Hand-over note: orchard sprayer, after the visit

The customer is a specialist maker of orchard machines who sells through dealers. They want a driverless tracked air-blast sprayer, steered by radio and satellite, so that nobody walks or sits in the spray. They expect to sell 200 a year. Works cost should stay under 9,000 euros, or the dealers cannot list it.

What it must do:
- Carry 300 L of spray mix.
- Work a 7 h day at about 0.7 m/s. Stops to refill with water are normal, and other supplies can be topped up then. A long charging stop is not acceptable.
- Reach 2.5 m/s on the headland.
- Full, climb 15° steadily and 25° for short stretches, and work across a 10° side slope.
- Deliver at least 7.5 L/min at 1.5 MPa, with each side shut off separately, and at least 9,000 m³/h of air.

Limits:
- 2.2 m long, 1.25 m wide and 1.35 m high over everything, for the rows, the branches and the dealers' trailers.
- 500 kg empty.
- 160 mm clear under the hull.
- Mean ground pressure of 30 kPa at most when full, because they spray soon after rain.

What it must fit:
- The dealers' chargers are for 60 V.
- Their satellite antennas are 150 mm across and screw onto a 5/8-11 stud.
- Their nozzles have G1/4 threads.

Safety: hands must be kept from moving parts to ISO 13857. One red button must cut travel, spray and fan power, and the machine must then hold on a slope.

It lives outdoors in mud, fertiliser and crop chemicals, and is hosed down daily. Dealers repair it in small workshops with ordinary spanners, so wearing parts and batteries must be reachable without dismantling half the machine. The customer has no view on how or where the parts are made.

The designer's answer:

**A full tank on soft ground**

I start with weight. 300 L is 300 kg, and my first estimate of the empty machine is 555 kg, so I size everything for 855 kg. That is already over the 500 kg asked, and I return to it at the end.

On a slope I add a tenth of the weight for rolling in soft soil. At 25° the tracks must pull 855 × 9.81 × (0.423 + 0.091) = 4.3 kN. At 15° they pull 3.0 kN. On rough ground the machine may stand on two diagonal corners, so each corner must carry half the weight, 4.2 kN.

For ground pressure I choose 180 mm rubber tracks with 1,020 mm on the ground: 855 × 9.81 / (2 × 0.18 × 1.02) gives 23 kPa. They stand on 920 mm centres.

**Where the power comes from**

All-battery is the obvious first layout. The fan draws about 2.8 kW and the pump 1.9 kW. Over 7 h of spraying that is 33 kWh, or 22 packs of 1.5 kWh at 11 kg each: 242 kg. An engine driving everything would need two separately controlled transmissions for steering.

I split the work. A 6.3 kW petrol engine belts the pump and turns a 3 kW generator, which supplies the fan. Four 60 V, 25 Ah packs drive the tracks. Their 6 kWh give 860 W for 7 h. Rolling at 0.7 m/s takes 0.1 × 855 × 9.81 × 0.7 = 590 W at the tracks. Fuel is topped up with the water.

The tank goes in front and above, the batteries below it between the tracks, the engine and pump behind, and the fan at the tail.

**Tracks without springs**

Each 12-tooth sprocket moves the track 0.864 m per turn, at an effective radius of 137.5 mm. The 25° climb needs 4,300 / 2 × 0.1375 = 296 N m a side, and 15° needs 205 N m. A bought 3 kW gearmotor at 28:1 gives 250 N m rated and 400 N m peak. At 210 rpm the machine does 3.0 m/s. Its spring-applied brake is to hold the machine when power is cut. On 25° that takes 855 × 9.81 × 0.423 / 2 × 0.1375 / 28 = 8.7 N m at each motor, which the order must ask for. The two units lie end to end across the nose with 40 mm between them.

The half shaft is 35 mm 42CrMo4. The 25 mm core between its opposed keyseats sees 130 MPa of shear at 400 N m. Bending and the keyseats' notches add to that, so its fatigue strength has still to be worked out. Its double-row bearing sits close to the sprocket, because the track's pull is overhung.

Sprung wheels would ride better, but they add parts and cost. I use four rocking bogies instead, each with two pairs of wheels. A wheel can rise 37 mm before its hub meets a stop, less where the track draws taut first. The idler has no recoil spring either, only a screw with 50 mm of travel. A stone under a bogie therefore tightens the track, by my estimate to 4.3 kN, and idler, beam and frame must take that.

The cost aim decides much here. Wheels and upper rollers share one hub tube and one axle, ten of each. Their iron centres are sand-cast, which suits 200 machines, with rubber bonded on. The frame's plates are laser-cut S235, so no press tools are needed.

**A frame of tube and flat plate**

Two 80 × 60 × 4 mm beams run inside the tracks. Cross plates stand on them and carry two 40 mm square rails. A folded web near each sprocket takes the track's pull into the hull, which upright plates alone would have to take in bending. The lowest part of the hull is 186 mm above the ground. Everything is welded in a jig and powder-coated.

**Water**

A blow-moulded tank needs a dearer mould than 200 a year will pay for. I choose rotomoulded HDPE, 8 mm thick, with a 45 mm deep sump in its floor to drain it. At 418 mm high it would hold only 302 L to the brim, and mix would foam over whoever fills it. I make it 438 mm high: 20 mm more over some 0.95 m² adds 19 L. HDPE moves with heat, so the tank is held at its nose and slotted brackets hold down its rear.

The three-plunger pump gives 30 L/min at up to 3 MPa, belted down from 3,600 to 1,140 rpm. Ten G1/4 swivel nozzles at 0.85 L/min take 8.5 L/min. Surplus returns and stirs the tank. A solenoid valve serves each side.

**Air, and hands kept out of it**

Eight aluminium blades turn at 2,000 rpm inside a 706 mm bore. I estimate 11.5 N m for 10,000 m³/h. The 3 kW motor gives 9.5 × 1.5 × 0.97 = 13.8 N m through a bevel gearbox. Motor and gearbox in line would reach some 286 mm forward, into the engine's fuel tank, so the motor stands upright. The intake leans up 18°, so that it draws less from the ground.

A moulded impeller would need a tool. I weld bent sheet blades to a cast hub and balance each one. The spindle runs in two 6205 bearings, braced by a spun cone.

The fan has no brake and coasts after a stop. It therefore gets wire guards on both sides, with slots no wider than 7 mm. ISO 13857 asks 20 mm behind such a slot; the blades lie 38 and 71 mm behind.

**Cables and hoses**

Packs and generator meet in a sealed busbar box. From there current passes a 160 A fuse, isolator and contactor to three controllers, each on a 63 A fuse. Twin cables carry their own return. Key switch and stop button feed the contactor, pump clutch, valves, ignition and each controller's safe-torque-off input, which also drops the brakes. The key's middle position, for filling, leaves the valves and those inputs dead.

Suction hose is 19 mm bore, pressure hose 13 mm, and the hoses to the spray pipes 8.5 mm. Cables and hoses pass the engine deck through 56 mm grommets.

**Building and repairing it**

The order is frame, side guards, drives, bogies, rollers, idlers and tracks; then batteries and controllers, engine and pump, tank, fan, and last the two electrical boxes. Drawing in the idler frees a track. Side hatches reach the battery plugs. The deck lifts off with the tank and opens the whole battery bay. With the long belt hood off, the belt passes the pulley ends.

**Check against the note**

- Tank, 300 L: met. I estimate 302 + 19 = 321 L to the brim, which is 7% spare for foam where 5% is usual on sprayers.
- Size: met, at about 2,000 × 1,124 × 1,211 mm, with the width taken over the stop button and wheel screws.
- Empty mass, 500 kg: missed, at an estimated 555 kg. Frame and wheels must both lose weight, since thinner plate alone will hardly save 55 kg and the track guards as well. I must work out what that saves and costs, and ask the customer whether to pay for it or take the excess.
- Hull clearance: met, 186 mm. Mean ground pressure: met, 23 kPa.
- Speed: met, 3.0 m/s.
- Climbing: torque is met at 15° and 25°. Grip and tipping are to be tested.
- Side slope, 10°: to be tested. With the centre of mass at 700 mm, the machine would tip at atan(460 / 700) = 33°, before the water moves.
- 7 h day: to be tested. Hills will shorten it. At water stops the generator charges the packs, the engine stopping only for fuel: five minutes at 3 kW give 0.25 kWh. A plain on-off key would keep travel and fan live while someone stands at the tank. The filling position cuts them and the spray valves but lets engine and pump run, and the key comes out there, to be kept by whoever fills.
- Liquid: met, 8.5 L/min at 1.5 MPa, each side on its own valve.
- Air, 9,000 m³/h: to be tested.
- 60 V, antenna studs and nozzle threads: met.
- Hands kept out: met at the fan by slot and distance, to be tested at the belt, and missed at the tracks, which run open. Screwed-on guards must cover the wheels, sprocket and idler from outside; the width limit leaves 63 mm a side. How they are carried past the track, and how low they can hang without packing mud round the wheels, must be worked out. The model has neither these guards, nor a battery floor that unbolts, nor a lighter frame and wheels, and all three hold up its release. Stop circuit: met in layout, and brake holding is to be tested on a slope.
- Repair access: met for tracks and belt. Ordinary spanners and hex keys turn the screws, but the fan's ring nut takes a hook spanner, which must come with the machine. Missed for the batteries: the hatches reach their plugs, but changing a pack means lifting the tank. The floor under the packs must unbolt and lower on a jack with their 44 kg, the machine standing on stands because nobody can work under it between the tracks. The frame's stiffness without a welded floor must be worked out.
- Mud, chemicals and daily hosing: not shown. Controllers, busbar box and radio receiver are IP67, but the battery packs, generator, drive motors and the two electrical boxes have no rating yet. I must set one for each, hose them, and try paint and zinc in fertiliser and crop chemicals.
- Cost, under 9,000 euros: not costed; quotes and hours must first be added up. Laser-cut plate, shared hubs, the rotomoulded tank and bought drives serve it. Breaking long cut edges by hand works against it.

The unsprung track is my other compromise: simple to repair, but hard on bearings in stony ground. Their life, and the strength of idler, beam and frame, must be calculated for a track at 4.3 kN before release.

design.py (build123d, millimetres) builds the pieces and their assembly, and ends with product, the parts list, where each made piece names the folder of its shop programs. Its other words: bodies: what moves as one, the first standing still; joins: how the copies of a body hold; joints: a tree, each at 0 in the pose drawn; stops: copies that meet at the end of a range; couples: gears, screws, belts and cables; followers: pushed along until they touch; cables: drawn only; order: each copy with the way it comes from, and how far; show: about six seconds of the product at work; carries: the load of its use; yearly: how many are made in a year; spec: the ratings, loads, sizes and flows of such a product; drives: what moves each axis; tools: tool points with their payload. Part 1 of 5:

FILE: design.py
"""Tracked orchard air-blast sprayer, 300 L. +x is the rear, -y the left side; the origin lies on the floor under the carrier rollers."""
import functools
from collections import defaultdict
from math import acos, asin, atan2, copysign, cos, degrees, dist, hypot, pi, radians, sin, sqrt, tan

from build123d import *


SIDES = {"left": -1, "right": 1}  # the right side mirrors the left
CLEAR = {3: 3.4, 4: 4.5, 5: 5.5, 6: 6.6, 8: 9, 10: 11, 16: 17.5}  # ISO 273 clearance holes
G14, G34, UNC58 = 13.157, 26.441, 15.875  # major diameters of G1/4, G3/4 and 5/8-11
G14_PITCH, G34_PITCH, UNC58_PITCH = 1.337, 1.814, 2.309
HOSES, FERRULE_L = {"section": (8.5, 14), "pressure": (13, 21), "return": (13, 20), "suction": (19, 27)}, 20  # bore and outside
EDGE_BREAK = 0.3  # on cut pieces too long for the tumbler; dressed at the bench with flap disc and abrasive brush

# ---- Track, 180 x 72 x 50
TRACK_Y, TRACK_W, LINKS, LINK_PITCH = 460, 180, 50, 72
CARCASS, CARCASS_EDGE, CORD, LUG_H, BAR_H, HORN_H = 13, 8, 5, 13, 14, 25
HORN_GAP, HORN_SPAN, TREAD_W = 28, 102, 168  # the horns fill the room between the twin tyres but for 3 a side

# ---- Running gear
WHEEL_D, ROLLER_D, CORE_D, ROLLER_CORE_D, TYRE_W = 200, 150, 166, 124, 32
TRACK_PLAY, WHEEL_WEB, WHEEL_RIBS, WHEEL_RIB_T, WHEEL_RIB_H = 0.1, 5, 6, 5, 9
WHEEL_Z = LUG_H + CARCASS + TRACK_PLAY + WHEEL_D / 2
BOGIE_X, ROCKER_REACH, ROCKER_DROP, ROCKER_Y = 340, 170, 105, 48
PIVOT_Z, PIVOT_D, BUSH_D, PIVOT_TUBE_D, PIVOT_HALF = WHEEL_Z + ROCKER_DROP, 20, 25, 36, 43
ROLLER_Z = 355
CARRIER_HOLES, BEAM_BOSS_D = [(-36, -105), (36, -105), (0, -134)], 14
CARRIER_PLAY = 0.3  # a side between the welded plates and the beam, which leaves room for the powder coat
HUB_D, HUB_HALF, AXLE_HALF, WHEEL_HUB_L = 60, 51, 86, 36
AXLE_D, BEARING_D, BEARING_W = 20, 47, 14  # 6204
SEAT_FIT, SHAFT_FIT = 0.02, 0.01  # interference of outer rings, and of inner rings that turn; the bearings have C3 play
CLIP_GROOVE = {47: (49.5, 1.85, 1.75), 52: (55, 2.15, 2), 72: (75, 2.65, 2.5)}  # DIN 472: groove diameter, its width, clip
IDLER_X, IDLER_Z, IDLER_D, IDLER_HALF, IDLER_TRAVEL, IDLER_SPARE = 660, 328, 172, 28, 50, 8
IDLER_AXLE_D, IDLER_BEARING_D, IDLER_BEARING_W = 25, 52, 15  # 6205
FORK_Y, CHEEK_T, BRIDGE_X, BRIDGE_T, GUIDE_X, NIPPLE_X, TENSION_L = 31.7, 8, 505, 12, 531, 464, 110
BLOCK_X, BLOCK_T, BLOCK_H, ARM_BOLT_DZ, ARM_BOLT_HOLE, ARM_H = 437, 30, 100, 22, 10.3, 66
ARM_REST_X, ARM_REST_T = 506, 12
SPROCKET_X, SPROCKET_Z, TEETH, SPROCKET_T, TOOTH_R, SPROCKET_WINDOWS = -686, 288, 12, 15, 145, 5
SPROCKET_R = TEETH * LINK_PITCH / (2 * pi) - CORD  # where the track's inner face lies
DRIVE_PILOT, DRIVE_PCD, TRAVEL_RATIO = 80, 125, 28

# ---- Frame
PLATE, HULL_Y, DRIVE_PLATE_T, SIDE_T, TRAY_T, PAD_T, SEAT_T = 6, 350, 10, 3, 3, 12, 10
BEAM_W, BEAM_H, BEAM_WALL, BEAM_HALF, BEAM_Z = 80, 60, 4, 520, 235
BEAM_TOP, BEAM_BOTTOM = BEAM_Z + BEAM_H / 2, BEAM_Z - BEAM_H / 2
RAIL, POST, TUBE_WALL, RAIL_Z, RAIL_FRONT = 40, 30, 3, 465, -832
RAIL_Y, RAIL_TOP, RAIL_BOTTOM = HULL_Y - RAIL / 2, RAIL_Z + RAIL / 2, RAIL_Z - RAIL / 2
BULKHEADS_X, REAR_BULKHEAD_X, RIB_X = (-517, -204, 206), 402, -409
EAR_Y, EAR_TOP, EAR_KNEE, EAR_ROOT = 490, 315, 400, 388  # the ears stay 80 under the horns, so that the upper run may sag
CROSS_TUBES_X = (-800, *BULKHEADS_X, REAR_BULKHEAD_X, 535, 722)
POST_X, POST_Y, STAY_Z, SHELF_T = 406, HULL_Y - POST / 2, 661, 4
DECK_T, ENGINE_DECK_T, DECK_REAR = 2, 4, 214
DECK_TOP, ENGINE_DECK_TOP = RAIL_TOP + DECK_T, RAIL_TOP + ENGINE_DECK_T
DECK_SCREWS_X, WHIPS_X = (-800, 292), (-820, -778)
SIDE_Y = HULL_Y - 2 * TUBE_WALL  # the side plates meet the rails where their corners begin
HATCH_AT, HATCH_SIZE, HATCH_T = (-311, 352), (186, 160), 2
HATCH_SCREWS = [(x, z) for x in (-83, 83) for z in (-62, 28)]
LOOM_HOLES = [(470, -270), (470, 280), (660, -205), (266, 110), (262, 240), (635, -141)]  # cable and hose ways in the engine deck
GROMMET_HOLE, HOSE_GROMMET_HOLE, SMALL_GROMMET_HOLE = 56, 36, 30
GUARD_T, GUARD_SCREWS, UPPER_GUARD_SCREWS_X = 2, [(434, RAIL_Z), (742, RAIL_Z), (450, STAY_Z), (580, STAY_Z)], (615, 660)
PAD_R = hypot(ROCKER_REACH, ROCKER_DROP)
BOGIE_SWING = round(degrees(atan2(ROCKER_DROP, ROCKER_REACH) + asin((BEAM_BOTTOM - PAD_T - HUB_D / 2 - PIVOT_Z) / PAD_R)), 2)

# ---- Tank: corners of its facets on the +y side
TANK_WALL = 8
TANK_EDGE_R = 14  # powder bridges in the sharp edges of a mould
FLOOR_Z, ROOF_Z, TANK_REAR = DECK_TOP, 925, 108  # 321 L to the brim, which leaves room for foam
NOSE, CHIN = (-984, 236, 712), (-879, 236, FLOOR_Z)
CHEEK, SHOULDER, SPINE = (-792, 280, 748), (-653, 385, 800), (-635, 130, 878)
POD_FRONT, POD_REAR, POD_FOOT = (-500, 470, 782), (136, 470, 782), (-62, 470, FLOOR_Z)
ROOF_FRONT, ROOF_REAR, TAIL = (-295, 190, ROOF_Z), (45, 190, ROOF_Z), (262, 385, 792)
TAIL_PROFILE = [(255, 848), (262, 755), (156, 600), (TANK_REAR, 586)]
HOOD_X, HOOD_Z, HOOD_R = -150, 926, 1900
NECK_X, NECK_D, NECK_BORE, NECK_H, LID_D = -129, 156, 140, 30, 190
PORT_HOLE, PORT_H, BOSS_D, BOSS_CONE_D, BOSS_L, WELD_GAP = 36, 8, 24, 34, 18, 0.05
SENSOR_AT, RETURN_AT, FILL_AT = (-104, -158), (5, -158), (-10, 158)
SUMP_X, SUMP_HALF, SUMP_DEPTH, SUMP_BLEND, SUCTION_Z, STRAINER_X = -360, 110, 45, 25, 410, 635  # the sump lies in the middle of the floor
BRACKET_T, BRACKET_Y, BRACKET_BOSS_Z, BRACKET_SCREWS_X, NOSE_BOSS = 5, 296, 525, (138, 162), (-846, 150)
LAMP_X, STOP_T, STOP_SCREWS_X, STOP_TOP = -895, 3, (-742, -720), 534

# ---- Fan: its own frame has x across the machine, y up the back plate and z along the shaft, rearward
FAN_X, FAN_Z, FAN_TILT = 670, 805, 18
FAN = Plane((FAN_X, 0, FAN_Z), x_dir=(0, 1, 0), z_dir=(cos(radians(FAN_TILT)), 0, sin(radians(FAN_TILT))))
FAN_R, FAN_T, OUTLET_Z, SKIRT_X, SKIRT_Y = 400, 3, 75, 345, -520
DRUM_R, DRUM_T, DRUM_END, BAFFLE_R = 355, 2, 222, 380
NOZZLES, NOZZLE_STEP, NOZZLE_MID, NOZZLE_SWING = 5, 22, 15, 36
VANE_ANGLES = [NOZZLE_MID + (k - NOZZLES / 2) * NOZZLE_STEP for k in range(NOZZLES + 1)]
VANE_R, VANE_T, VANE_EAR_R, VANE_EAR_W = 300, 2, 416, 24
PIPE_R, PIPE_D, PIPE_WALL, PIPE_HALF, TAB_T, TAB_SCREW_R, TAB_ANGLES = 415, 16, 1.5, 50, 3, 380, (53, 31, -2)
PIPE_Z, BOSS_H = -TAB_T - PIPE_D / 2, 24
NOZZLE_ANGLES = [(k - (NOZZLES - 1) / 2) * NOZZLE_STEP for k in range(NOZZLES)]
FAN_BOLTS, STAY_BOLT_X = [(x, y) for x in (-295, 295) for y in (-345, -405)], 300
STAY_Y = (STAY_Z - FAN_Z + SEAT_T * sin(radians(FAN_TILT))) / cos(radians(FAN_TILT))  # where the stays meet the back plate
FAN_PILOT, FAN_PCD, FAN_RATIO, FAN_MOTOR_Z = 62, 115, 1.5, -68
CONE_T, CONE_H, CONE_TOP_R, CONE_FOOT_R, CONE_RIM_R, CONE_HOLE, CONE_PCD = 1.5, 76, 80, 245, 285, 66, 546
IMPELLER_Z, IMPELLER_R, TIP_GAP, BLADES, BLADE_T, BLADE_PITCH, BLADE_CAMBER = 140, 100, 4, 8, 4, 14, 7
ROOT_CHORD, TIP_CHORD = 70, 90  # at 2000 rpm the blades take 11.5 N m and blow 10,000 m3/h out at 25 m/s
BAND_W, BAND_T, SPOKES, SPOKE_D, WIRE_D, WIRE_PITCH, WIRE_R, WIRE_PLAY = 25, 3, 12, 6, 3, 10, 60, 1
BAND_R, BAND_SCREWS, SPOKE_R = DRUM_R - DRUM_T - 0.5, [15 + 60 * k for k in range(6)], 46
BANDS_Z = {"outlet": OUTLET_Z + FAN_T + 2 + BAND_W / 2, "inlet": DRUM_END - BAND_W / 2}  # wire guards; the outlet's keeps a hand out of the blades
VALVE_Y, VALVE_Z, VALVE_FEET, VALVE_PORTS_X = -450, 60, [(-130, -485), (130, -485)], (-60, 0)
KNOB_AT, LEVER_AT = (-272, -326, 110), (-292, VALVE_Y + 26, 122)
COCK_X, FILL_HOLE_Y = -266, -492
GAUGE_AT, GAUGE_D = (-70, VALVE_Y, VALVE_Z + 32), 63  # under the drum, read from behind

# ---- Power bay
ENGINE_X, ENGINE_Y, CRANK_H, ENGINE_FOOT_T, ENGINE_FEET = 420, -50, 126, 12, [(x, y) for x in (-50, 50) for y in (-114, 114)]
CRANK_Z = ENGINE_DECK_TOP + CRANK_H
PUMP_X, PUMP_Y, PUMP_H, PUMP_FEET = 635, 190, 136, [(x, y) for x in (-55, 55) for y in (-95, 85)]
PUMP_Z, BELT_X, CLUTCH_D, PULLEY_D = ENGINE_DECK_TOP + PUMP_H, 530, 71, 224
BELT_GUARD_X, BELT_WALL_T, HOOD_T, HOOD_LAP_Z, HOOD_TOP_Z = (503, 555), 3, 2, 691, 751
BELT_GUARD_FEET = [(490, 125), (490, 215), (568, -85), (568, 35), (500, -139), (563, -139)]  # front wall, back wall, clutch hood
HOOD_SCREWS_Y = (-88, 368)  # on the clutch hood and on the right shelf
HOOD_PLAY = 0.5  # a side between the walls, which leaves room for the powder coat
BATTERY_X, BATTERY_SIZE, BATTERIES_Y, STRAPS_X, STRAP_Y = 6, (340, 140, 150), (-256, -100, 100, 256), (-84, 96), 178
BAY_X, CONTROLLERS_Y, BUS_Y, RADIO_X = -360, {"left": -248, "right": 248, "fan": -118}, 125, -458
CONTROLLER_FEET, BUS_FEET, RADIO_FEET = [(x, y) for x in (-104, 104) for y in (-48, 48)], [(-104, 0), (104, 0)], [(0, -42), (0, 42)]

# ---- Boxes: their own frame lies in the open face, y up and z outward
BOX_X, BOX_Y, BOX_L, BOX_H, BOX_D, BOX_T, BOX_LIP = 488, 540, 272, 132, 146, 2, 18
GASKET_FREE, GASKET_T = 3, 2  # foam, squeezed by a third
BOX_Z = STAY_Z + POST / 2 + SHELF_T + BOX_H / 2
COVER_SCREWS = [(x, y) for x in (-124, 0, 124) for y in (-56, 56)]
BOX_SCREWS = [(x, z) for x in (-100, 100) for z in (-125, -35)]
DISPLAY_AT, KEY_AT, STOP_AT, SWITCH_HOLE = (-60, 0), (8, 22), (79, 2), 22.5
ANTENNA_X, ANTENNA_Y, ANTENNA_FOOT_H, ANTENNA_POST_H, COAX_R, COAX_HOLE, COAX_WAY = 458, 465, 12, 94, 21, 6.5, 11
FOOT_SCREWS, FOOT_FLANGE = [(-34, 0), (34, 0)], 6
BOX_GROMMET_X, BOX_GROMMET_Y = 470, -26
BOARD_AT, BOARD_SIZE, BOARD_HOLES, STANDOFF_L, BOARD_T = (73, 0), (104, 92), [(x, y) for x in (-47, 47) for y in (-41, 41)], 10, 1.6
RECEIVER_AT, CONTACTOR_AT, FUSE_AT, CONVERTER_AT, CHARGE_AT, ISOLATOR_Z = (-92, 0), (96, 0), (-38, 0), (-94, 0), (20, 32), -45
UNIT_FEET = [(0, -39), (0, 39)]  # every unit in the boxes has two feet


# ======================================================================== modelling helpers
def polar(r, angle):
    return r * cos(radians(angle)), r * sin(radians(angle))


def bolt_circle(pcd, count=4, start=45):
    return [polar(pcd / 2, start + k * 360 / count) for k in range(count)]


def both_sides(half):
    """A symmetric outline from its +x half."""
    return half + [(-c[0], *c[1:]) for c in reversed(half) if c[0]]


def rounded(corners):
    """A face through corners (x, y) or (x, y, radius)."""
    face = Face(Wire.make_polygon([c[:2] for c in corners]))
    for c in corners:
        if len(c) > 2:
            face = face.fillet_2d(c[2], [face.vertices().sort_by_distance((*c[:2], 0))[0]])
    return face


def chamfered(profile):
    """The points of a turned profile whose corners are (r, z) or (r, z, chamfer)."""
    points = []
    for before, corner, after in zip(profile[-1:] + profile, profile, profile[1:] + profile[:1]):
        if len(corner) == 2:
            points.append(corner)
        else:
            points += [tuple(c + (n - c) * corner[2] / dist(corner[:2], other[:2]) for c, n in zip(corner[:2], other)) for other in (before, after)]
    return points


def both_ends(half):
    """A turned profile that is symmetric about z = 0, from its upper half."""
    return half + [(c[0], -c[1], *c[2:]) for c in reversed(half)]


def turned(profile, mode=Mode.ADD, at=Plane.XY):
    revolve(at.location * (Plane.XZ * rounded(chamfered(profile))), Axis(at.origin, at.z_dir), mode=mode)


def holes(d, places):
    with Locations(*places):
        Circle(d / 2, mode=Mode.SUBTRACT)


def window(a, b, r):
    with Locations(((a[0] + b[0]) / 2, (a[1] + b[1]) / 2)):
        RectangleRounded(abs(b[0] - a[0]), abs(b[1] - a[1]), r, mode=Mode.SUBTRACT)


def point(p):
    """A bare number is a height on the z axis."""
    return Vector(p) if isinstance(p, (tuple, Vector)) else Vector(0, 0, p)


def rod(d, a, b, mode=Mode.ADD):
    """A cylinder from point a to point b."""
    a, b = point(a), point(b)
    add(Solid.make_cylinder(d / 2, (b - a).length, Plane(a, z_dir=b - a)), mode=mode)


def bore(d, a, b):
    rod(d, a, b, Mode.SUBTRACT)


def hose_tail(hose, root, tip):
    """A tail of the hose's bore, with the ferrule that is crimped over the hose."""
    root, tip, (inside, outside) = point(root), point(tip), HOSES[hose]
    rod(inside, root, tip)
    rod(outside + 3, tip + (root - tip).normalized() * FERRULE_L, tip)


def tapped(d, a, way, depth):
    """A blind hole with the drill's point, at the thread's major diameter for depth."""
    core = {6: 5, 8: 6.8, 10: 8.5}[d] / 2
    turned([(0, 0), (d / 2, 0), (d / 2, depth), (core, depth), (core, depth + 4), (0, depth + 4 + core * tan(radians(20)))], Mode.SUBTRACT, Plane(a, z_dir=way))


def block(a, b, r=0, mode=Mode.ADD):
    """A box between two corners, with all its edges rounded by r."""
    box = Solid.make_box(*(abs(q - p) for p, q in zip(a, b)), Plane(tuple(map(min, a, b))))
    add(box.fillet(r, box.edges()) if r else box, mode=mode)


def break_edges(faces):
    """Breaks all edges of these faces but the screw holes', which lie under heads and nuts."""
    chamfer([edge for face in faces for edge in face.edges() if not edge.is_closed or 2 * edge.radius > CLEAR[16]], EDGE_BREAK)


def hexagon(flats, z0, z1, at=Plane.XY):
    extrude(at.offset(z0) * Face(Wire.make_polygon([polar(flats / sqrt(3), 60 * k) for k in range(6)])), z1 - z0)


def band(circles, off):
    """The face inside a band that runs anticlockwise round circles (x, y, r), off outside them."""
    edges = []
    for (x, y, r), (enter, leave), after in zip(circles, wraps(circles), circles[1:] + circles[:1]):
        points = [Vector(x, y) + Vector(polar(r + off, a)) for a in (enter, (enter + leave) / 2, leave)]
        edges += [Edge.make_three_point_arc(*points), Edge.make_line(points[2], Vector(after[:2]) + Vector(polar(after[2] + off, leave)))]
    return Face(Wire(edges))


def wraps(circles):
    """The angles at which such a band meets and leaves each circle."""
    leave = [degrees(atan2(b[1] - a[1], b[0] - a[0]) - acos((a[2] - b[2]) / dist(a[:2], b[:2]))) for a, b in zip(circles, circles[1:] + circles[:1])]
    return [(a % 360, a % 360 + (b - a) % 360) for a, b in zip(leave[-1:] + leave, leave)]


def bent(plane, corners, t, r):
    """The section of a sheet t thick whose middle runs through corners in plane, with inside radius r."""
    with BuildSketch() as section:
        with BuildLine():
            FilletPolyline(*corners, radius=r + t / 2)
        trace(line_width=t)
    return plane * section.sketch.clean()


def on_fan(x, y, z):
    return tuple(FAN.from_local_coords((x, y, z)))


def fan_x(height, z):
    """Where the plane z of the fan's frame passes that height."""
    return FAN_X + z / cos(radians(FAN_TILT)) + (FAN_Z - height) * tan(radians(FAN_TILT))


# ======================================================================== standard parts
HEX = {6: (10, 4, 5.2), 8: (13, 5.3, 6.8), 10: (16, 6.4, 8.4), 12: (18, 7.5, 10.8), 16: (24, 10, 14.8)}  # across flats, head, nut
BUTTON = {3: (5.6, 2.4, 2), 4: (7.6, 2.2, 2.5), 5: (9.5, 2.75, 3), 6: (10.5, 3.3, 4), 8: (14, 4.4, 5), 10: (17.5, 5.5, 6)}  # head, its height, key


def make_hex_bolt(d, length):
    with BuildPart() as part:
        hexagon(HEX[d][0], 0, HEX[d][1])
        rod(d, -length, 0)
    return part.part


def make_button_screw(d, length):
    head, high, key = BUTTON[d]
    with BuildPart() as part:
        turned([(0, -length), (d / 2, -length), (d / 2, 0), (head / 2, 0), (head / 2, 0.15 * high), (0.45 * head, 0.4 * high), (0.2 * head, high), (0, high)])
        with BuildSketch(Plane.XY.offset(high)):
            RegularPolygon(key / 2, 6, major_radius=False)
        extrude(amount=-0.6 * high, mode=Mode.SUBTRACT)
    return part.part


def make_nut(d, collar=0.0):
    flats, _, high = HEX[d]
    with BuildPart() as part:
        hexagon(flats, 0, high)
        if collar:
            rod(0.9 * flats, high, high + collar)
        bore(d, 0, high + collar)
    return part.part


def make_ring(inside, outside, width):
    with BuildPart() as part:
        with BuildSketch():
            Circle(outside / 2)
            Circle(inside / 2, mode=Mode.SUBTRACT)
        extrude(amount=width)
    return part.part


def make_circlip(seat):
    groove, _, thick = CLIP_GROOVE[seat]
    with BuildPart() as part:
        with BuildSketch():
            Circle(groove / 2)
            Circle(seat / 2 - 3, mode=Mode.SUBTRACT)
            window((seat / 4, -4), (seat, 4), 1)
        extrude(amount=thick)
    return part.part


def grooves_between(seat, z):
    """The lower walls of the grooves for two DIN 472 circlips that stand between bearings at -z and z."""
    return [z - CLIP_GROOVE[seat][1], -z]


def grooves_round(seat, z0, z1):
    """The same for two circlips that locate one bearing from z0 to z1."""
    _, width, thick = CLIP_GROOVE[seat]
    return [z1 + thick - width, z0 - thick]


def cut_grooves(seat, walls):
    for z in walls:
        bore(CLIP_GROOVE[seat][0], z, z + CLIP_GROOVE[seat][1])


KEYS = {10: (8, 5, 3.3, 63), 8: (7, 4, 3.3, 45)}  # DIN 6885 A by width: height, depth in the shaft and in the hub, length


def keyseat(width, shaft_d, z, amount, mode, angle=0):
    with BuildSketch(Plane.YZ.rotated((0, 0, angle)).offset(shaft_d / 2 - KEYS[width][1])) as seat:
        with Locations((0, z)):
            SlotOverall(KEYS[width][3], width, rotation=90)
    extrude(seat.sketch, amount, mode=mode)


def make_key(width):
    with BuildPart() as part:
        keyseat(width, 2 * KEYS[width][1], 0, KEYS[width][0], Mode.ADD)
    return part.part


def keyway(width, bore_d, z0, z1, twin=False):
    floor = bore_d / 2 + KEYS[width][2]
    block((-floor if twin else 0, -width / 2, z0), (floor, width / 2, z1), mode=Mode.SUBTRACT)


def make_grease_nipple():
    with BuildPart() as part:
        turned([(0, -5.5), (3, -5.5), (3, 4), (2, 6), (3.25, 8), (3.25, 9.5), (1.5, 11), (0, 11)])
        hexagon(9, 0, 3.5)
    return part.part


LOCK_WASHER_T, PLAIN_WASHER_T, HEAVY_WASHER_T = 2.5, 1.6, 6
CLINCH_HOLE, CLINCH_BODY = {4: 5.4, 5: 6.4, 6: 8.7}, {4: (7.9, 2), 5: (8.7, 2), 6: (11, 4)}
RIVET_HOLE, RIVET_L, RIVET_NECK = {6: 9, 8: 11}, {6: 12, 8: 14}, TUBE_WALL


def make_clinch_nut(d):
    wide, high = CLINCH_BODY[d]
    with BuildPart() as part:
        turned([(d / 2, high), (wide / 2, high), (wide / 2, 0), (CLINCH_HOLE[d] / 2, 0), (CLINCH_HOLE[d] / 2, -0.9), (d / 2, -0.9)])
    return part.part


def make_rivet_nut(d):  # its small flush head and the bulge behind the wall are left off
    r = RIVET_HOLE[d] / 2
    with BuildPart() as part:
        turned([(r - 0.8, 0), (r, 0), (r, -RIVET_L[d]), (d / 2, -RIVET_L[d]), (d / 2, -RIVET_NECK), (r - 0.8, -RIVET_NECK)])
    return part.part


def make_grommet(sheet, hole=GROMMET_HOLE):
    r = hole / 2
    with BuildPart() as part:
        turned([(r - 3, 2), (r + 3, 2, 1), (r + 3, 0), (r, 0), (r, -sheet), (r + 1.5, -sheet), (r, -sheet - 2.5), (r - 3, -sheet - 2.5)])
    return part.part


def make_blanking_grommet(sheet, hole):
    with BuildPart() as part:
        add(make_grommet(sheet, hole))
        rod(hole - 4, 0, 2)
    return part.part


# ======================================================================== frame: one MIG weldment, powder-coated blue
VENT_D, POST_VENT_X, WHIP_STUD, WHIP_LEAD_HOLE = 5, 20, 8, 9  # closed tubes are vented for welding
CROSS_TUBE_HALF, POST_L, STAY_FRONT = HULL_Y - RAIL, STAY_Z - POST / 2 - RAIL_TOP, POST_X - POST / 2 - 6
RAIL_SCREWS_X, STAY_SCREWS_X = [*STOP_SCREWS_X, *(x for x, _ in GUARD_SCREWS[:2])], [x for x, _ in GUARD_SCREWS[2:]]


def box_tube(w, h, wall, x0, x1):
    with BuildSketch(Plane.YZ.offset(x0)) as section:
        RectangleRounded(w, h, 2 * wall)
        RectangleRounded(w - 2 * wall, h - 2 * wall, wall, mode=Mode.SUBTRACT)
    extrude(section.sketch, x1 - x0)


def mitre_to_fan(height):
    split(bisect_by=Plane((fan_x(height, -SEAT_T), 0, 0), z_dir=FAN.z_dir), keep=Keep.BOTTOM)


def make_rail(side):
    with BuildPart() as part:
        box_tube(RAIL, RAIL, TUBE_WALL, RAIL_FRONT, 800)
        mitre_to_fan(RAIL_Z)
        for x in DECK_SCREWS_X:
            bore(RIVET_HOLE[6], (x, 0, 0), (x, 0, RAIL))
        for x in RAIL_SCREWS_X:
            bore(RIVET_HOLE[6], (x, 0, 0), (x, side * RAIL, 0))
        for x in WHIPS_X if side < 0 else ():
            bore(RIVET_HOLE[WHIP_STUD], (x, 0, 0), (x, 0, RAIL))
            bore(WHIP_LEAD_HOLE, (x, 0, 0), (x, 0, -RAIL))
        break_edges(part.faces().sort_by(Axis.X)[:1])
    return part.part


def make_cross_tube():
    with BuildPart() as part:
        box_tube(RAIL, RAIL, TUBE_WALL, -CROSS_TUBE_HALF, CROSS_TUBE_HALF)
        bore(VENT_D, 0, -RAIL)
    return part.part


def make_post():
    with BuildPart() as part:
        box_tube(POST, POST, TUBE_WALL, 0, POST_L)
        bore(VENT_D, (POST_VENT_X, 0, 0), (POST_VENT_X, 0, POST))
    return part.part


def make_stay(side):
    with BuildPart() as part:
        box_tube(POST, POST, TUBE_WALL, STAY_FRONT, 800)
        mitre_to_fan(STAY_Z)
        for places, way in ((STAY_SCREWS_X, side), (UPPER_GUARD_SCREWS_X, -side)):
            for x in places:
                bore(RIVET_HOLE[6], (x, 0, 0), (x, way * POST, 0))
    return part.part


def make_track_beam():
    with BuildPart() as part:
        box_tube(BEAM_W, BEAM_H, BEAM_WALL, -BEAM_HALF, BEAM_HALF)
        for x in (-BOGIE_X, BOGIE_X):
            bore(PIVOT_TUBE_D, (x, -BEAM_W, PIVOT_Z - BEAM_Z), (x, BEAM_W, PIVOT_Z - BEAM_Z))
        for x, z in CARRIER_HOLES:
            bore(BEAM_BOSS_D, (x, -BEAM_W, ROLLER_Z + z - BEAM_Z), (x, BEAM_W, ROLLER_Z + z - BEAM_Z))
    return part.part


BEAM_BOSS_HALF = BEAM_W / 2 - 0.2


def make_beam_boss():  # welded through the beam, it takes the carrier's screws
    with BuildPart() as part:
        rod(BEAM_BOSS_D, -BEAM_BOSS_HALF, BEAM_BOSS_HALF)
        for end in (-1, 1):
            tapped(8, (0, 0, end * BEAM_BOSS_HALF), (0, 0, -end), THREAD_DEPTH["beam boss"])
    return part.part


PIVOT_TUBE = both_ends([(BUSH_D / 2, PIVOT_HALF, 0.6), (PIVOT_TUBE_D / 2 - 0.1, PIVOT_HALF, 0.5)])


def make_turned(profile):
    with BuildPart() as part:
        turned(profile)
    return part.part


def make_pivot_tube():
    return make_turned(PIVOT_TUBE)


def make_stop_pad():
    with BuildPart() as part:
        with BuildSketch():
            RectangleRounded(50, 48, 4)
        extrude(amount=PAD_T)
    return part.part


def ear(tip, root):
    """From the track beam up to the hull's side."""
    return [(tip, BEAM_TOP), (tip, EAR_TOP, 10), (EAR_KNEE, EAR_TOP, 30), (root, EAR_ROOT)]


def make_bulkhead(tip=EAR_Y):
    """A cross plate whose ears stand on the track beams, under the tracks' upper run."""
    inner = SIDE_Y - SIDE_T
    with BuildPart() as part:
        with BuildSketch():
            add(rounded(both_sides([*ear(tip, inner), (inner, RAIL_BOTTOM)])))
            window((-46, 292), (46, 432), 20)  # cable and hose ways
            for side in (-1, 1):
                window((side * 74, 296), (side * 316, 416), 25)
        extrude(amount=PLATE / 2, both=True)
        break_edges(part.faces().filter_by(Plane.XY))
    return part.part


def make_rear_bulkhead():
    return make_bulkhead(TRACK_Y - 20)


RIB_Y = TRACK_Y - 26
# The web's top is folded in to the side plate: it carries the track's pull from the beam to the hull
RIB_WEB_SECTION = (Plane.YZ, [(RIB_Y - PLATE / 2, BEAM_TOP), (RIB_Y - PLATE / 2, EAR_TOP - PLATE / 2), (SIDE_Y, EAR_TOP - PLATE / 2)], PLATE, 10)


def make_rib():
    with BuildPart() as part:
        with BuildSketch():
            add(rounded([(SIDE_Y, BEAM_TOP), *ear(EAR_Y, SIDE_Y)]))
        extrude(amount=PLATE / 2, both=True)
    return part.part


def make_rib_web():
    with BuildPart() as part:
        extrude(bent(*RIB_WEB_SECTION), (RIB_X - BULKHEADS_X[0] - PLATE) / 2, both=True)
    return part.part


def make_side_plate():
    front, low = BULKHEADS_X[0] + PLATE / 2, BEAM_TOP - 10
    with BuildPart() as part:
        with BuildSketch():
            add(rounded([(front, low, 5), (628, low, 30), (700, 290, 30), (750, 400, 30), (750, RAIL_BOTTOM), (front, RAIL_BOTTOM)]))
            for x in (*BULKHEADS_X[1:], REAR_BULKHEAD_X):  # slots over the bulkheads' ears
                window((x - PLATE / 2 - 0.5, low - 10), (x + PLATE / 2 + 0.5, EAR_ROOT + 1.5), 1)
            with Locations(HATCH_AT):  # a hand reaches the packs' plugs and the controllers here
                RectangleRounded(HATCH_SIZE[0] - 48, HATCH_SIZE[1] - 24, 15, mode=Mode.SUBTRACT)
                holes(CLINCH_HOLE[6], HATCH_SCREWS)
        extrude(amount=SIDE_T / 2, both=True)
        break_edges(part.faces().filter_by(Plane.XY))
    return part.part


def make_hatch():
    with BuildPart() as part:
        with BuildSketch():
            RectangleRounded(*HATCH_SIZE, 6)
            holes(CLEAR[6], HATCH_SCREWS)
        extrude(amount=HATCH_T)
    return part.part


def make_drive_plate():
    rear = BULKHEADS_X[0] - PLATE / 2
    with BuildPart() as part:
        with BuildSketch():
            add(rounded([(-806, RAIL_BOTTOM), (-806, 244, 20), (-742, 186, 20), (rear, 186, 10), (rear, RAIL_BOTTOM)]))
            with Locations((SPROCKET_X, SPROCKET_Z)):
                Circle(DRIVE_PILOT / 2 + 0.3, mode=Mode.SUBTRACT)
                holes(CLEAR[10], bolt_circle(DRIVE_PCD))
        extrude(amount=DRIVE_PLATE_T / 2, both=True)
    return part.part


SKID_X, SKID_CABLES_Y, SKID_CABLE_Z, HAND_HOLE, HAND_HOLE_Z = -794, (-296, 60), 402, 100, 335
SKID_SECTION = (Plane.XZ, [(SKID_X, RAIL_BOTTOM), (SKID_X, 250), (-736, 198), (BULKHEADS_X[0] - 10, 198)], SIDE_T, 4)


def make_skid_plate():
    with BuildPart() as part:
        extrude(bent(*SKID_SECTION), HULL_Y - DRIVE_PLATE_T, both=True)
        for y in SKID_CABLES_Y:
            bore(SMALL_GROMMET_HOLE, (SKID_X - 5, y, SKID_CABLE_Z), (SKID_X + 5, y, SKID_CABLE_Z))
        bore(HAND_HOLE, (SKID_X - 5, 0, HAND_HOLE_Z), (SKID_X + 5, 0, HAND_HOLE_Z))  # to the brakes' release levers
        break_edges(part.faces().sort_by(Axis.X)[-1:])  # the free end; the others are welded
    return part.part


def make_tow_eye():
    skid, tube, low = SKID_X - SIDE_T / 2, CROSS_TUBES_X[0] - RAIL / 2, RAIL_BOTTOM - 50
    with BuildPart() as part:
        with BuildSketch():
            add(rounded([(skid, low), (skid, RAIL_BOTTOM), (tube, RAIL_BOTTOM, 2), (tube, RAIL_TOP - 6), (tube - 58, RAIL_BOTTOM - 4, 24), (tube - 58, low, 24)]))
            holes(26, [(tube - 30, low + 27)])
        extrude(amount=DRIVE_PLATE_T / 2, both=True)
    return part.part


TRAY_SCREWS = [(BAY_X + x, at + y) for at in CONTROLLERS_Y.values() for x, y in CONTROLLER_FEET] + [(BAY_X + x, BUS_Y + y) for x, y in BUS_FEET] + [(RADIO_X + x, y) for x, y in RADIO_FEET]
STRAP_BOLTS = [(x, side * STRAP_Y) for x in STRAPS_X for side in (-1, 1)]


def make_tray():
    x0, x1, y = BULKHEADS_X[0] - PLATE / 2, BULKHEADS_X[2] + 12, HULL_Y - DRIVE_PLATE_T - 2
    with BuildPart() as part:
        with BuildSketch():
            add(rounded([(x0, -y, 5), (x1, -y, 5), (x1, y, 5), (x0, y, 5)]))
            holes(CLINCH_HOLE[6], TRAY_SCREWS)
            holes(CLEAR[8], STRAP_BOLTS)
            holes(20, [(-240, 0), (-175, 0), (160, 0)])  # drains
        extrude(amount=TRAY_T)
        break_edges(part.faces().filter_by(Plane.XY))
    return part.part


def make_battery_frame():  # keeps two packs from sliding
    l, w, _ = BATTERY_SIZE
    with BuildPart() as part:
        with BuildSketch():
            RectangleRounded(l + 22, BATTERIES_Y[1] - BATTERIES_Y[0] + w + 18, 5)
            for y in BATTERIES_Y[2:]:
                window((-l / 2 - 0.5, y - STRAP_Y - w / 2 - 0.5), (l / 2 + 0.5, y - STRAP_Y + w / 2 + 0.5), 4)
            holes(CLEAR[8], [(x - BATTERY_X, 0) for x in STRAPS_X])
        extrude(amount=TRAY_T)
    return part.part


STRAINER_SCREWS = [(0, -20), (0, 20)]


def make_engine_deck():
    with BuildPart() as part:
        with BuildSketch():
            add(rounded([(DECK_REAR + 2, -318, 5), (735, -318, 5), (735, 318, 5), (DECK_REAR + 2, 318, 5)]))
            holes(GROMMET_HOLE, LOOM_HOLES)
            holes(CLINCH_HOLE[6], BELT_GUARD_FEET)
            holes(CLEAR[6], [(STRAINER_X + x, y) for x, y in STRAINER_SCREWS])
            holes(CLEAR[8], [(ENGINE_X + x, ENGINE_Y + y) for x, y in ENGINE_FEET] + [(PUMP_X + x, PUMP_Y + y) for x, y in PUMP_FEET])
            window((300, -110), (376, 10), 30)  # under the oil drain
        extrude(amount=ENGINE_DECK_T)
        break_edges(part.faces().filter_by(Plane.XY))
    return part.part


def make_shelf():
    with BuildPart() as part:
        with BuildSketch():
            add(rounded(both_sides([(122, -15, 8), (122, POST_Y - BOX_Y - 6, 8)])))
            holes(CLEAR[5], BOX_SCREWS)
            holes(CLINCH_HOLE[6], [(BOX_X - BELT_X, HOOD_SCREWS_Y[1] - BOX_Y)])  # for the belt hood, on the right side only
        extrude(amount=SHELF_T / 2, both=True)
    return part.part


def make_fan_seat():
    with BuildPart() as part:
        with BuildSketch():
            add(rounded(both_sides([(HULL_Y - 1, -424, 8), (HULL_Y - 1, -326, 5)])))
            holes(10, FAN_BOLTS)
        extrude(amount=-SEAT_T)
        break_edges(part.faces().filter_by(Plane.XY))
    return part.part


def make_stay_foot():
    with BuildPart() as part:
        with BuildSketch():
            add(rounded([(STAY_BOLT_X - POST_Y - 14, -22, 6), (POST / 2, -22, 3), (POST / 2, 22, 3), (STAY_BOLT_X - POST_Y - 14, 22, 6)]))
            holes(8, [(STAY_BOLT_X - POST_Y, 0)])
        extrude(amount=-SEAT_T)
    return part.part


THREAD_DEPTH = {"beam boss": 15, "block": 19, "wheel axle": 19, "idler axle": 22, "half shaft": 23, "pivot pin": 8}


def make_tension_block():
    z = IDLER_Z - BEAM_TOP
    with BuildPart() as part:
        with BuildSketch():
            Rectangle(BLOCK_T, BEAM_W)
        extrude(amount=BLOCK_H)
        bore(16, (-BLOCK_T, 0, z), (BLOCK_T, 0, z))
        for side in (-1, 1):
            for dz in (-ARM_BOLT_DZ, ARM_BOLT_DZ):
                tapped(10, (0, side * BEAM_W / 2, z + dz), (0, -side, 0), THREAD_DEPTH["block"])
    return part.part


def make_arm_rest():  # both idler arms bear on it, which leaves their screws a quarter of the shear
    with BuildPart() as part:
        with BuildSketch():
            Rectangle(BEAM_W + 2 * PLATE + 4, IDLER_Z - ARM_H / 2 - BEAM_TOP, align=(Align.CENTER, Align.MIN))
        extrude(amount=ARM_REST_T / 2, both=True)
    return part.part


# ======================================================================== running gear
TRACK_PATH = [(-BOGIE_X - ROCKER_REACH, WHEEL_Z, WHEEL_D / 2 + TRACK_PLAY), (BOGIE_X + ROCKER_REACH, WHEEL_Z, WHEEL_D / 2 + TRACK_PLAY),
              (IDLER_X, IDLER_Z, IDLER_D / 2 + BAR_H), (0, ROLLER_Z, ROLLER_D / 2 - 0.3), (SPROCKET_X, SPROCKET_Z, SPROCKET_R)]


def track_stations(shift):
    """A frame on the track's inner face at each link (z outward), starting in the sprocket's foremost gap."""
    runs = []
    for (x, z, r), (enter, leave), after in zip(TRACK_PATH, wraps(TRACK_PATH), TRACK_PATH[1:] + TRACK_PATH[:1]):
        runs += [(radians(leave - enter) * (r + CORD), x, z, r, enter, True), (sqrt(dist((x, z), after[:2]) ** 2 - (r - after[2]) ** 2), x, z, r, leave, False)]
    length = sum(run[0] for run in runs)
    start = length - runs[-1][0] - runs[-2][0] + radians(180 - runs[-2][4]) * (SPROCKET_R + CORD)
    for k in range(LINKS):
        s = (start + (k + shift) * length / LINKS) % length
        for long, x, z, r, angle, curved in runs:
            if s <= long:
                a, ahead = (radians(angle) + s / (r + CORD), 0) if curved else (radians(angle), s)
                yield Plane((x + r * cos(a) - ahead * sin(a), 0, z + r * sin(a) + ahead * cos(a)), x_dir=(sin(a), 0, -cos(a)), z_dir=(cos(a), 0, sin(a))).location
                break
            s -= long


def make_track():
    gap, span, tread = HORN_GAP / 2, HORN_SPAN / 2, CARCASS + LUG_H
    with BuildPart() as link:  # a steel link: drive bar between two guide horns
        extrude(Plane.XZ * rounded(both_sides([(15, 4), (6, -HORN_H)])), span, both=True)
        extrude(Plane.YZ * rounded(both_sides([(span, 4), (span, -10), (span - 4, -HORN_H), (gap, -HORN_H), (gap, 0)])), 15, both=True, mode=Mode.INTERSECT)
        block((-15, -gap, -HORN_H), (15, gap, 4), mode=Mode.SUBTRACT)
        extrude(Plane.XZ * rounded(both_sides([(12, 4), (12, -BAR_H + 5), (6, -BAR_H)])), gap, both=True)
    with BuildPart() as lug:
        with BuildSketch(Plane.XY.offset(CARCASS_EDGE - 4)):
            Polygon((-14, 13), (26, 13), (16, TRACK_W / 2 - 1), (-26, TRACK_W / 2 - 1), align=None)
        with BuildSketch(Plane.XY.offset(tread)):
            Polygon((-6, 17), (18, 17), (9, TREAD_W / 2 - 3), (-17, TREAD_W / 2 - 3), align=None)
        loft(ruled=True)
    with BuildPart() as part:
        for thick, width in ((CARCASS_EDGE, TRACK_W), (CARCASS, TREAD_W)):
            extrude(Plane.XZ * (band(TRACK_PATH, thick) - band(TRACK_PATH, 0)), width / 2, both=True)
        with Locations(*track_stations(0.5)):
            Box(42, 22, 40, mode=Mode.SUBTRACT)  # the sprocket's teeth pass here
            add(mirror(lug.part, Plane.XZ, mode=Mode.PRIVATE))
        with Locations(*track_stations(0)):
            add([link.part, lug.part])
        split(bisect_by=Plane.XY)  # the load flattens the lugs under the end wheels
    return part.part


def wheel_core(d):
    """A dished centre with about 4 degrees of draft from its middle; z = 0 bears on the bearing's inner ring."""
    r, z0, z1, mid, web = d / 2, 3, 3 + TYRE_W, 3 + TYRE_W / 2, WHEEL_WEB / 2
    return [(AXLE_D / 2, 0, 0.6), (14, 0), (14, z0), (20, z0), (21, mid - web, 3), (r - 7, mid - web, 3), (r - 6, z0), (r - 1, z0), (r, mid),
            (r - 1, z1), (r - 6, z1), (r - 7, mid + web, 3), (21, mid + web, 3), (20, WHEEL_HUB_L), (AXLE_D / 2, WHEEL_HUB_L, 0.6)]


def wheel_ribs(d):
    """From hub to rim, on the outer face of the web."""
    half, web = WHEEL_RIB_T / 2, 3 + (TYRE_W + WHEEL_WEB) / 2
    section = rounded(both_sides([(half + 3, web - 1), (half + 3, web), (half + 0.5, web, 2), (half, web + WHEEL_RIB_H, 1.5)]))
    with BuildPart() as ribs:
        for k in range(WHEEL_RIBS):
            way = Plane.YZ.rotated((0, 0, 15 + k * 360 / WHEEL_RIBS))
            extrude(way.offset(17) * section, d / 2 - 21, dir=way.z_dir)
    return ribs.part


def make_wheel_centre(d=CORE_D):
    with BuildPart() as part:
        turned(wheel_core(d))
        add(wheel_ribs(d))
    return part.part


def make_roller_centre():
    return make_wheel_centre(ROLLER_CORE_D)


def make_wheel_tyre(d=WHEEL_D, core=CORE_D):
    z0, z1, r = 3, 3 + TYRE_W, core / 2
    with BuildPart() as part:
        with BuildSketch(Plane.XZ):
            add(rounded([(r - 1, z0), (d / 2, z0, 7), (d / 2, z1, 7), (r - 1, z1), (r, (z0 + z1) / 2)]))
        revolve(axis=Axis.Z)
    return part.part


def make_roller_tyre():
    return make_wheel_tyre(ROLLER_D, ROLLER_CORE_D)


HUB_SEAT = HUB_HALF - BEARING_W
HUB_GROOVES = grooves_between(BEARING_D, HUB_SEAT)
HUB_TUBE = both_ends([((BEARING_D - SEAT_FIT) / 2, HUB_HALF, 0.8), (HUB_D / 2, HUB_HALF, 0.5)])
WHEEL_AXLE = both_ends([(0, AXLE_HALF), (AXLE_D / 2 - 0.02, AXLE_HALF, 1), (AXLE_D / 2 - 0.02, HUB_HALF + 0.5), ((AXLE_D + SHAFT_FIT) / 2, HUB_HALF),
                        ((AXLE_D + SHAFT_FIT) / 2, HUB_SEAT), (13, HUB_SEAT, 0.3)])


def make_hub_tube():
    with BuildPart() as part:
        turned(HUB_TUBE)
        cut_grooves(BEARING_D, HUB_GROOVES)
    return part.part


def make_wheel_axle():
    with BuildPart() as part:
        turned(WHEEL_AXLE)
        for end in (-1, 1):
            tapped(8, (0, 0, end * AXLE_HALF), (0, 0, -end), THREAD_DEPTH["wheel axle"])
    return part.part


WASHER_D, WASHER_T = 54, 4


def make_hub_washer():
    return make_ring(CLEAR[8], WASHER_D, WASHER_T)


def make_sprocket_washer():
    return make_ring(CLEAR[10], WASHER_D, PLATE)


def make_rocker_plate():
    x, z = ROCKER_REACH, -ROCKER_DROP
    with BuildPart() as part:
        with BuildSketch():
            add(rounded(both_sides([(0, 42, 8), (28, 26, 40), (66, 13, 80), (135, -27, 80), (x + 46, z + 18, 30), (x + 38, z - 44, 30), (x - 38, z - 44, 30), (x - 56, -79, 10)])))
            holes(PIVOT_D, [(0, 0)])
            holes(HUB_D + 0.4, [(-x, z), (x, z)])
        extrude(amount=PLATE / 2, both=True)
    return part.part


def make_carrier_plate():
    with BuildPart() as part:
        with BuildSketch():
            add(rounded(both_sides([(40, 40, 34), (60, -104, 30), (0, -172, 30)])))
            holes(HUB_D + 0.4, [(0, 0)])
            holes(CLEAR[8], CARRIER_HOLES)
        extrude(amount=PLATE / 2, both=True)
    return part.part


PIN_GRIP, PIN_END, PIN_HEAD, PIN_HEAD_D, PIN_FLATS, GREASE_Z = 2 * HUB_HALF - 0.5, 2 * HUB_HALF + 23, 5, 32, 27, -42
PIVOT_PIN = [(0, PIN_HEAD), (PIN_HEAD_D / 2, PIN_HEAD, 0.8), (PIN_HEAD_D / 2, 0), (PIVOT_D / 2 - 0.04, 0), (PIVOT_D / 2 - 0.04, -PIN_GRIP, 0.6), (6, -PIN_GRIP), (6, -PIN_END, 1.1), (0, -PIN_END)]
# The nut draws the rockers 0.5 together, onto the pin's shoulder; 0.7 of side play is left on the bushes' flanges
BUSH = [(PIVOT_D / 2, 1.4, 0.5), (17, 1.4, 0.3), (17, 0), (BUSH_D / 2 + 0.02, 0), (BUSH_D / 2 + 0.02, -28, 0.6), (PIVOT_D / 2, -28, 0.5)]


def make_pivot_pin():
    with BuildPart() as part:
        turned(PIVOT_PIN)
        for side in (-1, 1):  # spanner flats
            block((side * PIN_FLATS / 2, -16, 1), (side * 17, 16, PIN_HEAD), mode=Mode.SUBTRACT)
        bore(6, PIN_HEAD, PIN_HEAD - THREAD_DEPTH["pivot pin"])  # the nipple greases the room between the bushes
        bore(5, 0, GREASE_Z - 3)
        bore(3, GREASE_Z, (PIVOT_D, 0, GREASE_Z))
    return part.part


def make_pivot_bush():
    return make_turned(BUSH)


def make_idler_arm():
    h = ARM_H / 2
    with BuildPart() as part:
        with BuildSketch():
            add(rounded([(BLOCK_X - 14, -h, 6), (IDLER_X + 20, -h, 20), (IDLER_X + 52, 0, 18), (IDLER_X + 20, h, 20), (BLOCK_X - 14, h, 6)]))
            holes(ARM_BOLT_HOLE, [(BLOCK_X, -ARM_BOLT_DZ), (BLOCK_X, ARM_BOLT_DZ)])
            holes(6, [(NIPPLE_X, 0)])
            for x, d in ((GUIDE_X, 8), (IDLER_X, 10)):
                with Locations((x + (IDLER_SPARE - IDLER_TRAVEL) / 2, 0)):
                    SlotOverall(IDLER_TRAVEL + IDLER_SPARE + d, CLEAR[d], mode=Mode.SUBTRACT)
        extrude(amount=PLATE / 2, both=True)
    return part.part


def make_fork_cheek():
    with BuildPart() as part:
        with BuildSketch():
            add(rounded([(BRIDGE_X - 2, -28, 3), (IDLER_X + 26, -28, 24), (IDLER_X + 26, 28, 24), (BRIDGE_X - 2, 28, 3)]))
            holes(8, [(GUIDE_X, 0)])
            holes(CLEAR[10], [(IDLER_X, 0)])
        extrude(amount=CHEEK_T / 2, both=True)
    return part.part


def make_fork_bridge():
    with BuildPart() as part:
        with BuildSketch():
            Rectangle(2 * FORK_Y, 44)
        extrude(amount=BRIDGE_T)
    return part.part


IDLER_SEAT = IDLER_HALF - IDLER_BEARING_W
IDLER_GROOVES = grooves_between(IDLER_BEARING_D, IDLER_SEAT)
IDLER = both_ends([((IDLER_BEARING_D - SEAT_FIT) / 2, IDLER_HALF, 0.8), (34.5, IDLER_HALF), (36, 4, 3), (IDLER_D / 2 - 13, 4, 3), (IDLER_D / 2 - 12, 12), (IDLER_D / 2, 12, 1)])

IDLER_AXLE_HALF, IDLER_AXLE_R = FORK_Y - 0.2, IDLER_AXLE_D / 2
IDLER_AXLE = both_ends([(0, IDLER_AXLE_HALF), (IDLER_AXLE_R, IDLER_AXLE_HALF, 0.8), (IDLER_AXLE_R, IDLER_SEAT), (15.5, IDLER_SEAT, 0.3)])
IDLER_SPACER = [(r, z, 0.3) for r, z in ((IDLER_AXLE_R + 0.1, 0), (16.5, 0), (16.5, FORK_Y - IDLER_HALF), (IDLER_AXLE_R + 0.1, FORK_Y - IDLER_HALF))]


def make_idler():
    with BuildPart() as part:
        turned(IDLER)
        cut_grooves(IDLER_BEARING_D, IDLER_GROOVES)
    return part.part


def make_idler_axle():
    with BuildPart() as part:
        turned(IDLER_AXLE)
        for end in (-1, 1):
            tapped(10, (0, 0, end * IDLER_AXLE_HALF), (0, 0, -end), THREAD_DEPTH["idler axle"])
    return part.part


def make_idler_spacer():
    return make_turned(IDLER_SPACER)


# ======================================================================== track drive; z runs outward from the drive plate's outer face
SPROCKET_AT, SPROCKET_SEAT, SHAFT_D, DRIVE_FIT, SEAL_D = TRACK_Y - HULL_Y, 64, 35, 0.02, 52
DRIVE_BEARING_D, DRIVE_BEARINGS = 72, {6207: (-5, 12), 3207: (59, 86)}
COLLAR_Z, (OUTER_BEARING_Z, HUB_NECK) = DRIVE_BEARINGS[6207][1], DRIVE_BEARINGS[3207]
HUB_END, SLEEVE_END, SLEEVE_FLANGE, SHAFT_START = 156, 98, 12, -77
DRIVE_KEY, DRIVE_KEYS_Z, KEY_ANGLES = 10, (121, -43), (0, 180)  # two at each end share 400 N m as one and a half: 96 MPa on their flanks, and 60 in a turn
JOURNAL_R = (SHAFT_D + DRIVE_FIT) / 2  # m6, for the bearings and the hub
SLEEVE = [((DRIVE_BEARING_D - SEAT_FIT) / 2, -5, 0.8), (DRIVE_PILOT / 2, -5, 0.5), (DRIVE_PILOT / 2, 0), (75, 0, 0.5), (75, SLEEVE_FLANGE), (46, SLEEVE_FLANGE, 3), (46, SLEEVE_END, 1),
          ((DRIVE_BEARING_D - SEAT_FIT) / 2, SLEEVE_END, 1)]
HALF_SHAFT = [(0, SHAFT_START), (SHAFT_D / 2 - 0.01, SHAFT_START, 1), (SHAFT_D / 2 - 0.01, -8), (JOURNAL_R, -7), (JOURNAL_R, COLLAR_Z), (21, COLLAR_Z, 0.5), (21, OUTER_BEARING_Z, 0.5),
              (JOURNAL_R, OUTER_BEARING_Z), (JOURNAL_R, HUB_END - 1, 1), (0, HUB_END - 1)]
SPROCKET_HUB = [(SHAFT_D / 2, HUB_NECK, 0.8), (SEAL_D / 2, HUB_NECK, 3), (SEAL_D / 2, SLEEVE_END + 1.5), (36, SLEEVE_END + 1.5, 0.5), (36, SPROCKET_AT - SPROCKET_T / 2),
                (SPROCKET_SEAT / 2, SPROCKET_AT - SPROCKET_T / 2), (SPROCKET_SEAT / 2, HUB_END, 1), (SHAFT_D / 2, HUB_END, 0.8)]
SLEEVE_GROOVES = grooves_round(DRIVE_BEARING_D, OUTER_BEARING_Z, HUB_NECK)


def make_sprocket():
    root = SPROCKET_R - BAR_H
    with BuildPart() as part:
        with BuildSketch():
            Circle(TOOTH_R)
            with PolarLocations(0, TEETH):
                add(rounded([(root, -13, 10), (TOOTH_R + 2, -30), (TOOTH_R + 2, 30), (root, 13, 10)]), mode=Mode.SUBTRACT)
            fillet([v for v in vertices() if hypot(v.X, v.Y) > TOOTH_R - 0.1], 5)
            with PolarLocations(0, SPROCKET_WINDOWS, start_angle=20):
                add(rounded([(42, 0, 13), (90, -46, 11), (104, 0, 60), (90, 46, 11)]), mode=Mode.SUBTRACT)
            Circle(SPROCKET_SEAT / 2 + 0.2, mode=Mode.SUBTRACT)
        extrude(amount=SPROCKET_T / 2, both=True)
    return part.part


def make_sprocket_hub():
    with BuildPart() as part:
        turned(SPROCKET_HUB)
        keyway(DRIVE_KEY, SHAFT_D, HUB_NECK, HUB_END, twin=True)
    return part.part


def make_sleeve():
    with BuildPart() as part:
        turned(SLEEVE)
        cut_grooves(DRIVE_BEARING_D, SLEEVE_GROOVES)
        for x, y in bolt_circle(DRIVE_PCD):
            bore(CLEAR[10], (x, y, 0), (x, y, SLEEVE_FLANGE))
    return part.part


def make_half_shaft():
    with BuildPart() as part:
        turned(HALF_SHAFT)
        tapped(10, (0, 0, HUB_END - 1), (0, 0, -1), THREAD_DEPTH["half shaft"])
        for z in DRIVE_KEYS_Z:
            for angle in KEY_ANGLES:
                keyseat(DRIVE_KEY, SHAFT_D, z, 10, Mode.SUBTRACT, angle)
    return part.part


# The bought gearmotor: planetary reducer, brushless motor and spring-applied brake
def make_reducer_case():
    z = -DRIVE_PLATE_T
    with BuildPart() as part:
        turned([(28, z + 4), (DRIVE_PILOT / 2, z + 4, 0.5), (DRIVE_PILOT / 2, z), (75, z), (75, z - 20), (64, z - 24), (64, -118), (70, -122), (70, -138), (16, -138), (16, -126), (52, -126), (52, -66), (28, -66)])
        for x, y in bolt_circle(DRIVE_PCD):
            bore(10, (x, y, z), (x, y, z - 18))
    return part.part


def make_reducer_output():
    floor = SHAFT_START - 3
    with BuildPart() as part:
        turned([(SHAFT_D / 2, -9, 0.8), (27.95, -9), (27.95, -66.1), (50, -66.1), (50, -125.9), (13, -125.9), (13, -90), (0, -90), (0, floor), (SHAFT_D / 2, floor)])
        keyway(DRIVE_KEY, SHAFT_D, floor, -9, twin=True)
    return part.part


MOTOR_END, MOTOR_GLAND_X, MOTOR_GLAND_Y, MOTOR_GLANDS_Z = -286, 32, 84, (-228, -194)


def make_travel_motor():
    with BuildPart() as part:
        turned([(10, -138), (70, -138), (70, -152), (65, -152), (65, MOTOR_END + 14), (70, MOTOR_END + 14), (70, MOTOR_END), (10, MOTOR_END), (10, MOTOR_END + 14), (42, MOTOR_END + 14), (42, -152), (10, -152)])
        with Locations((0, 0, (MOTOR_END - 138) / 2)), PolarLocations(67, 20, start_angle=9):
            Box(8, 4, -MOTOR_END - 166)
        block((-MOTOR_GLAND_X, 60, -246), (MOTOR_GLAND_X, 102, -176), 4)  # terminal box
    return part.part


def make_travel_rotor():
    end = MOTOR_END
    with BuildPart() as part:
        turned([(0, -92), (12, -92), (12, -137.9), (9.95, -137.9), (9.95, -152.1), (41, -156), (41, end + 18), (9.95, end + 14.1), (9.95, end - 14), (40, end - 14), (40, end - 22), (0, end - 22)])
    return part.part


def make_travel_brake():
    end = MOTOR_END
    with BuildPart() as part:
        turned([(10.5, end), (58, end), (58, end - 44, 5), (0, end - 44), (0, end - 24), (42, end - 24), (42, end - 12), (10.5, end - 12)])
        block((-5, 54, end - 36), (5, 88, end - 30))
        rod(16, (0, 76, end - 33), (0, 98, end - 33))
    return part.part


# ======================================================================== tank
def facet(a, b, c):
    """The plane through three corners of the tank, facing out of it."""
    n = (Vector(b) - Vector(a)).cross(Vector(c) - Vector(a)).normalized()
    return Plane(a, z_dir=n if n.dot(Vector(a) - Vector(-400, 0, 700)) > 0 else -n)


def upright(a, b):
    return facet(a, b, (*b[:2], 0))


def sloped(a, b):
    return facet((a[0], 0, a[-1]), (a[0], 1, a[-1]), (b[0], 0, b[-1]))


def lengthwise(a, b):
    return facet(a, b, (b[0] + 1, *b[1:]))


FLOOR, ROOF, FLANK = Plane(CHIN, z_dir=(0, 0, -1)), Plane(ROOF_FRONT), Plane(POD_FRONT, z_dir=(0, 1, 0))
ROOF_SIDE, REAR_SLOPE, LEDGE = lengthwise(ROOF_FRONT, SHOULDER), sloped(ROOF_REAR, TAIL_PROFILE[0]), lengthwise(SHOULDER, POD_FRONT)
CHEEK_FACET, POD_FACET = upright(CHEEK, SHOULDER), upright(SHOULDER, POD_FRONT)
TANK_BODY = [FLOOR, ROOF, FLANK, POD_FACET, CHEEK_FACET, facet(POD_REAR, POD_FOOT, TAIL), sloped(ROOF_FRONT, SHOULDER), REAR_SLOPE, Plane.YZ.offset(TAIL[0]), Plane((-850, 0, 0), z_dir=(-1, 0, 0))]
TANK_HOOD = [FLOOR, sloped(NOSE, CHIN), upright(NOSE, CHEEK), facet(NOSE, CHEEK, SPINE), ROOF_SIDE, Plane.YZ.offset(-260)]
SUMP_Z = FLOOR_Z - SUMP_DEPTH
TANK_SUMP = [Plane((0, 0, SUMP_Z), z_dir=(0, 0, -1)), Plane.XY.offset(FLOOR_Z + 40),
             *(Plane((SUMP_X + x * SUMP_HALF, y * SUMP_HALF, FLOOR_Z), z_dir=(x, y, -1.2)) for x, y in ((1, 0), (-1, 0), (0, 1)))]


def flipped(v):
    return Vector(v.X, -v.Y, v.Z)


def tank_room(facets, curved=False):
    """One convex room of the tank: what lies an edge's radius inside its facets and their mirror images."""
    with BuildPart() as room:
        if curved:
            rod(2 * (HOOD_R - TANK_EDGE_R), (HOOD_X, -550, HOOD_Z - HOOD_R), (HOOD_X, 550, HOOD_Z - HOOD_R))
        block((-1150, -540, 400), (350, 540, 1000), mode=Mode.INTERSECT if curved else Mode.ADD)
        for plane in facets + [Plane(flipped(p.origin), z_dir=flipped(p.z_dir)) for p in facets if abs(p.z_dir.Y) > 0.001]:
            split(bisect_by=plane.offset(-TANK_EDGE_R), keep=Keep.BOTTOM)
    return room.part
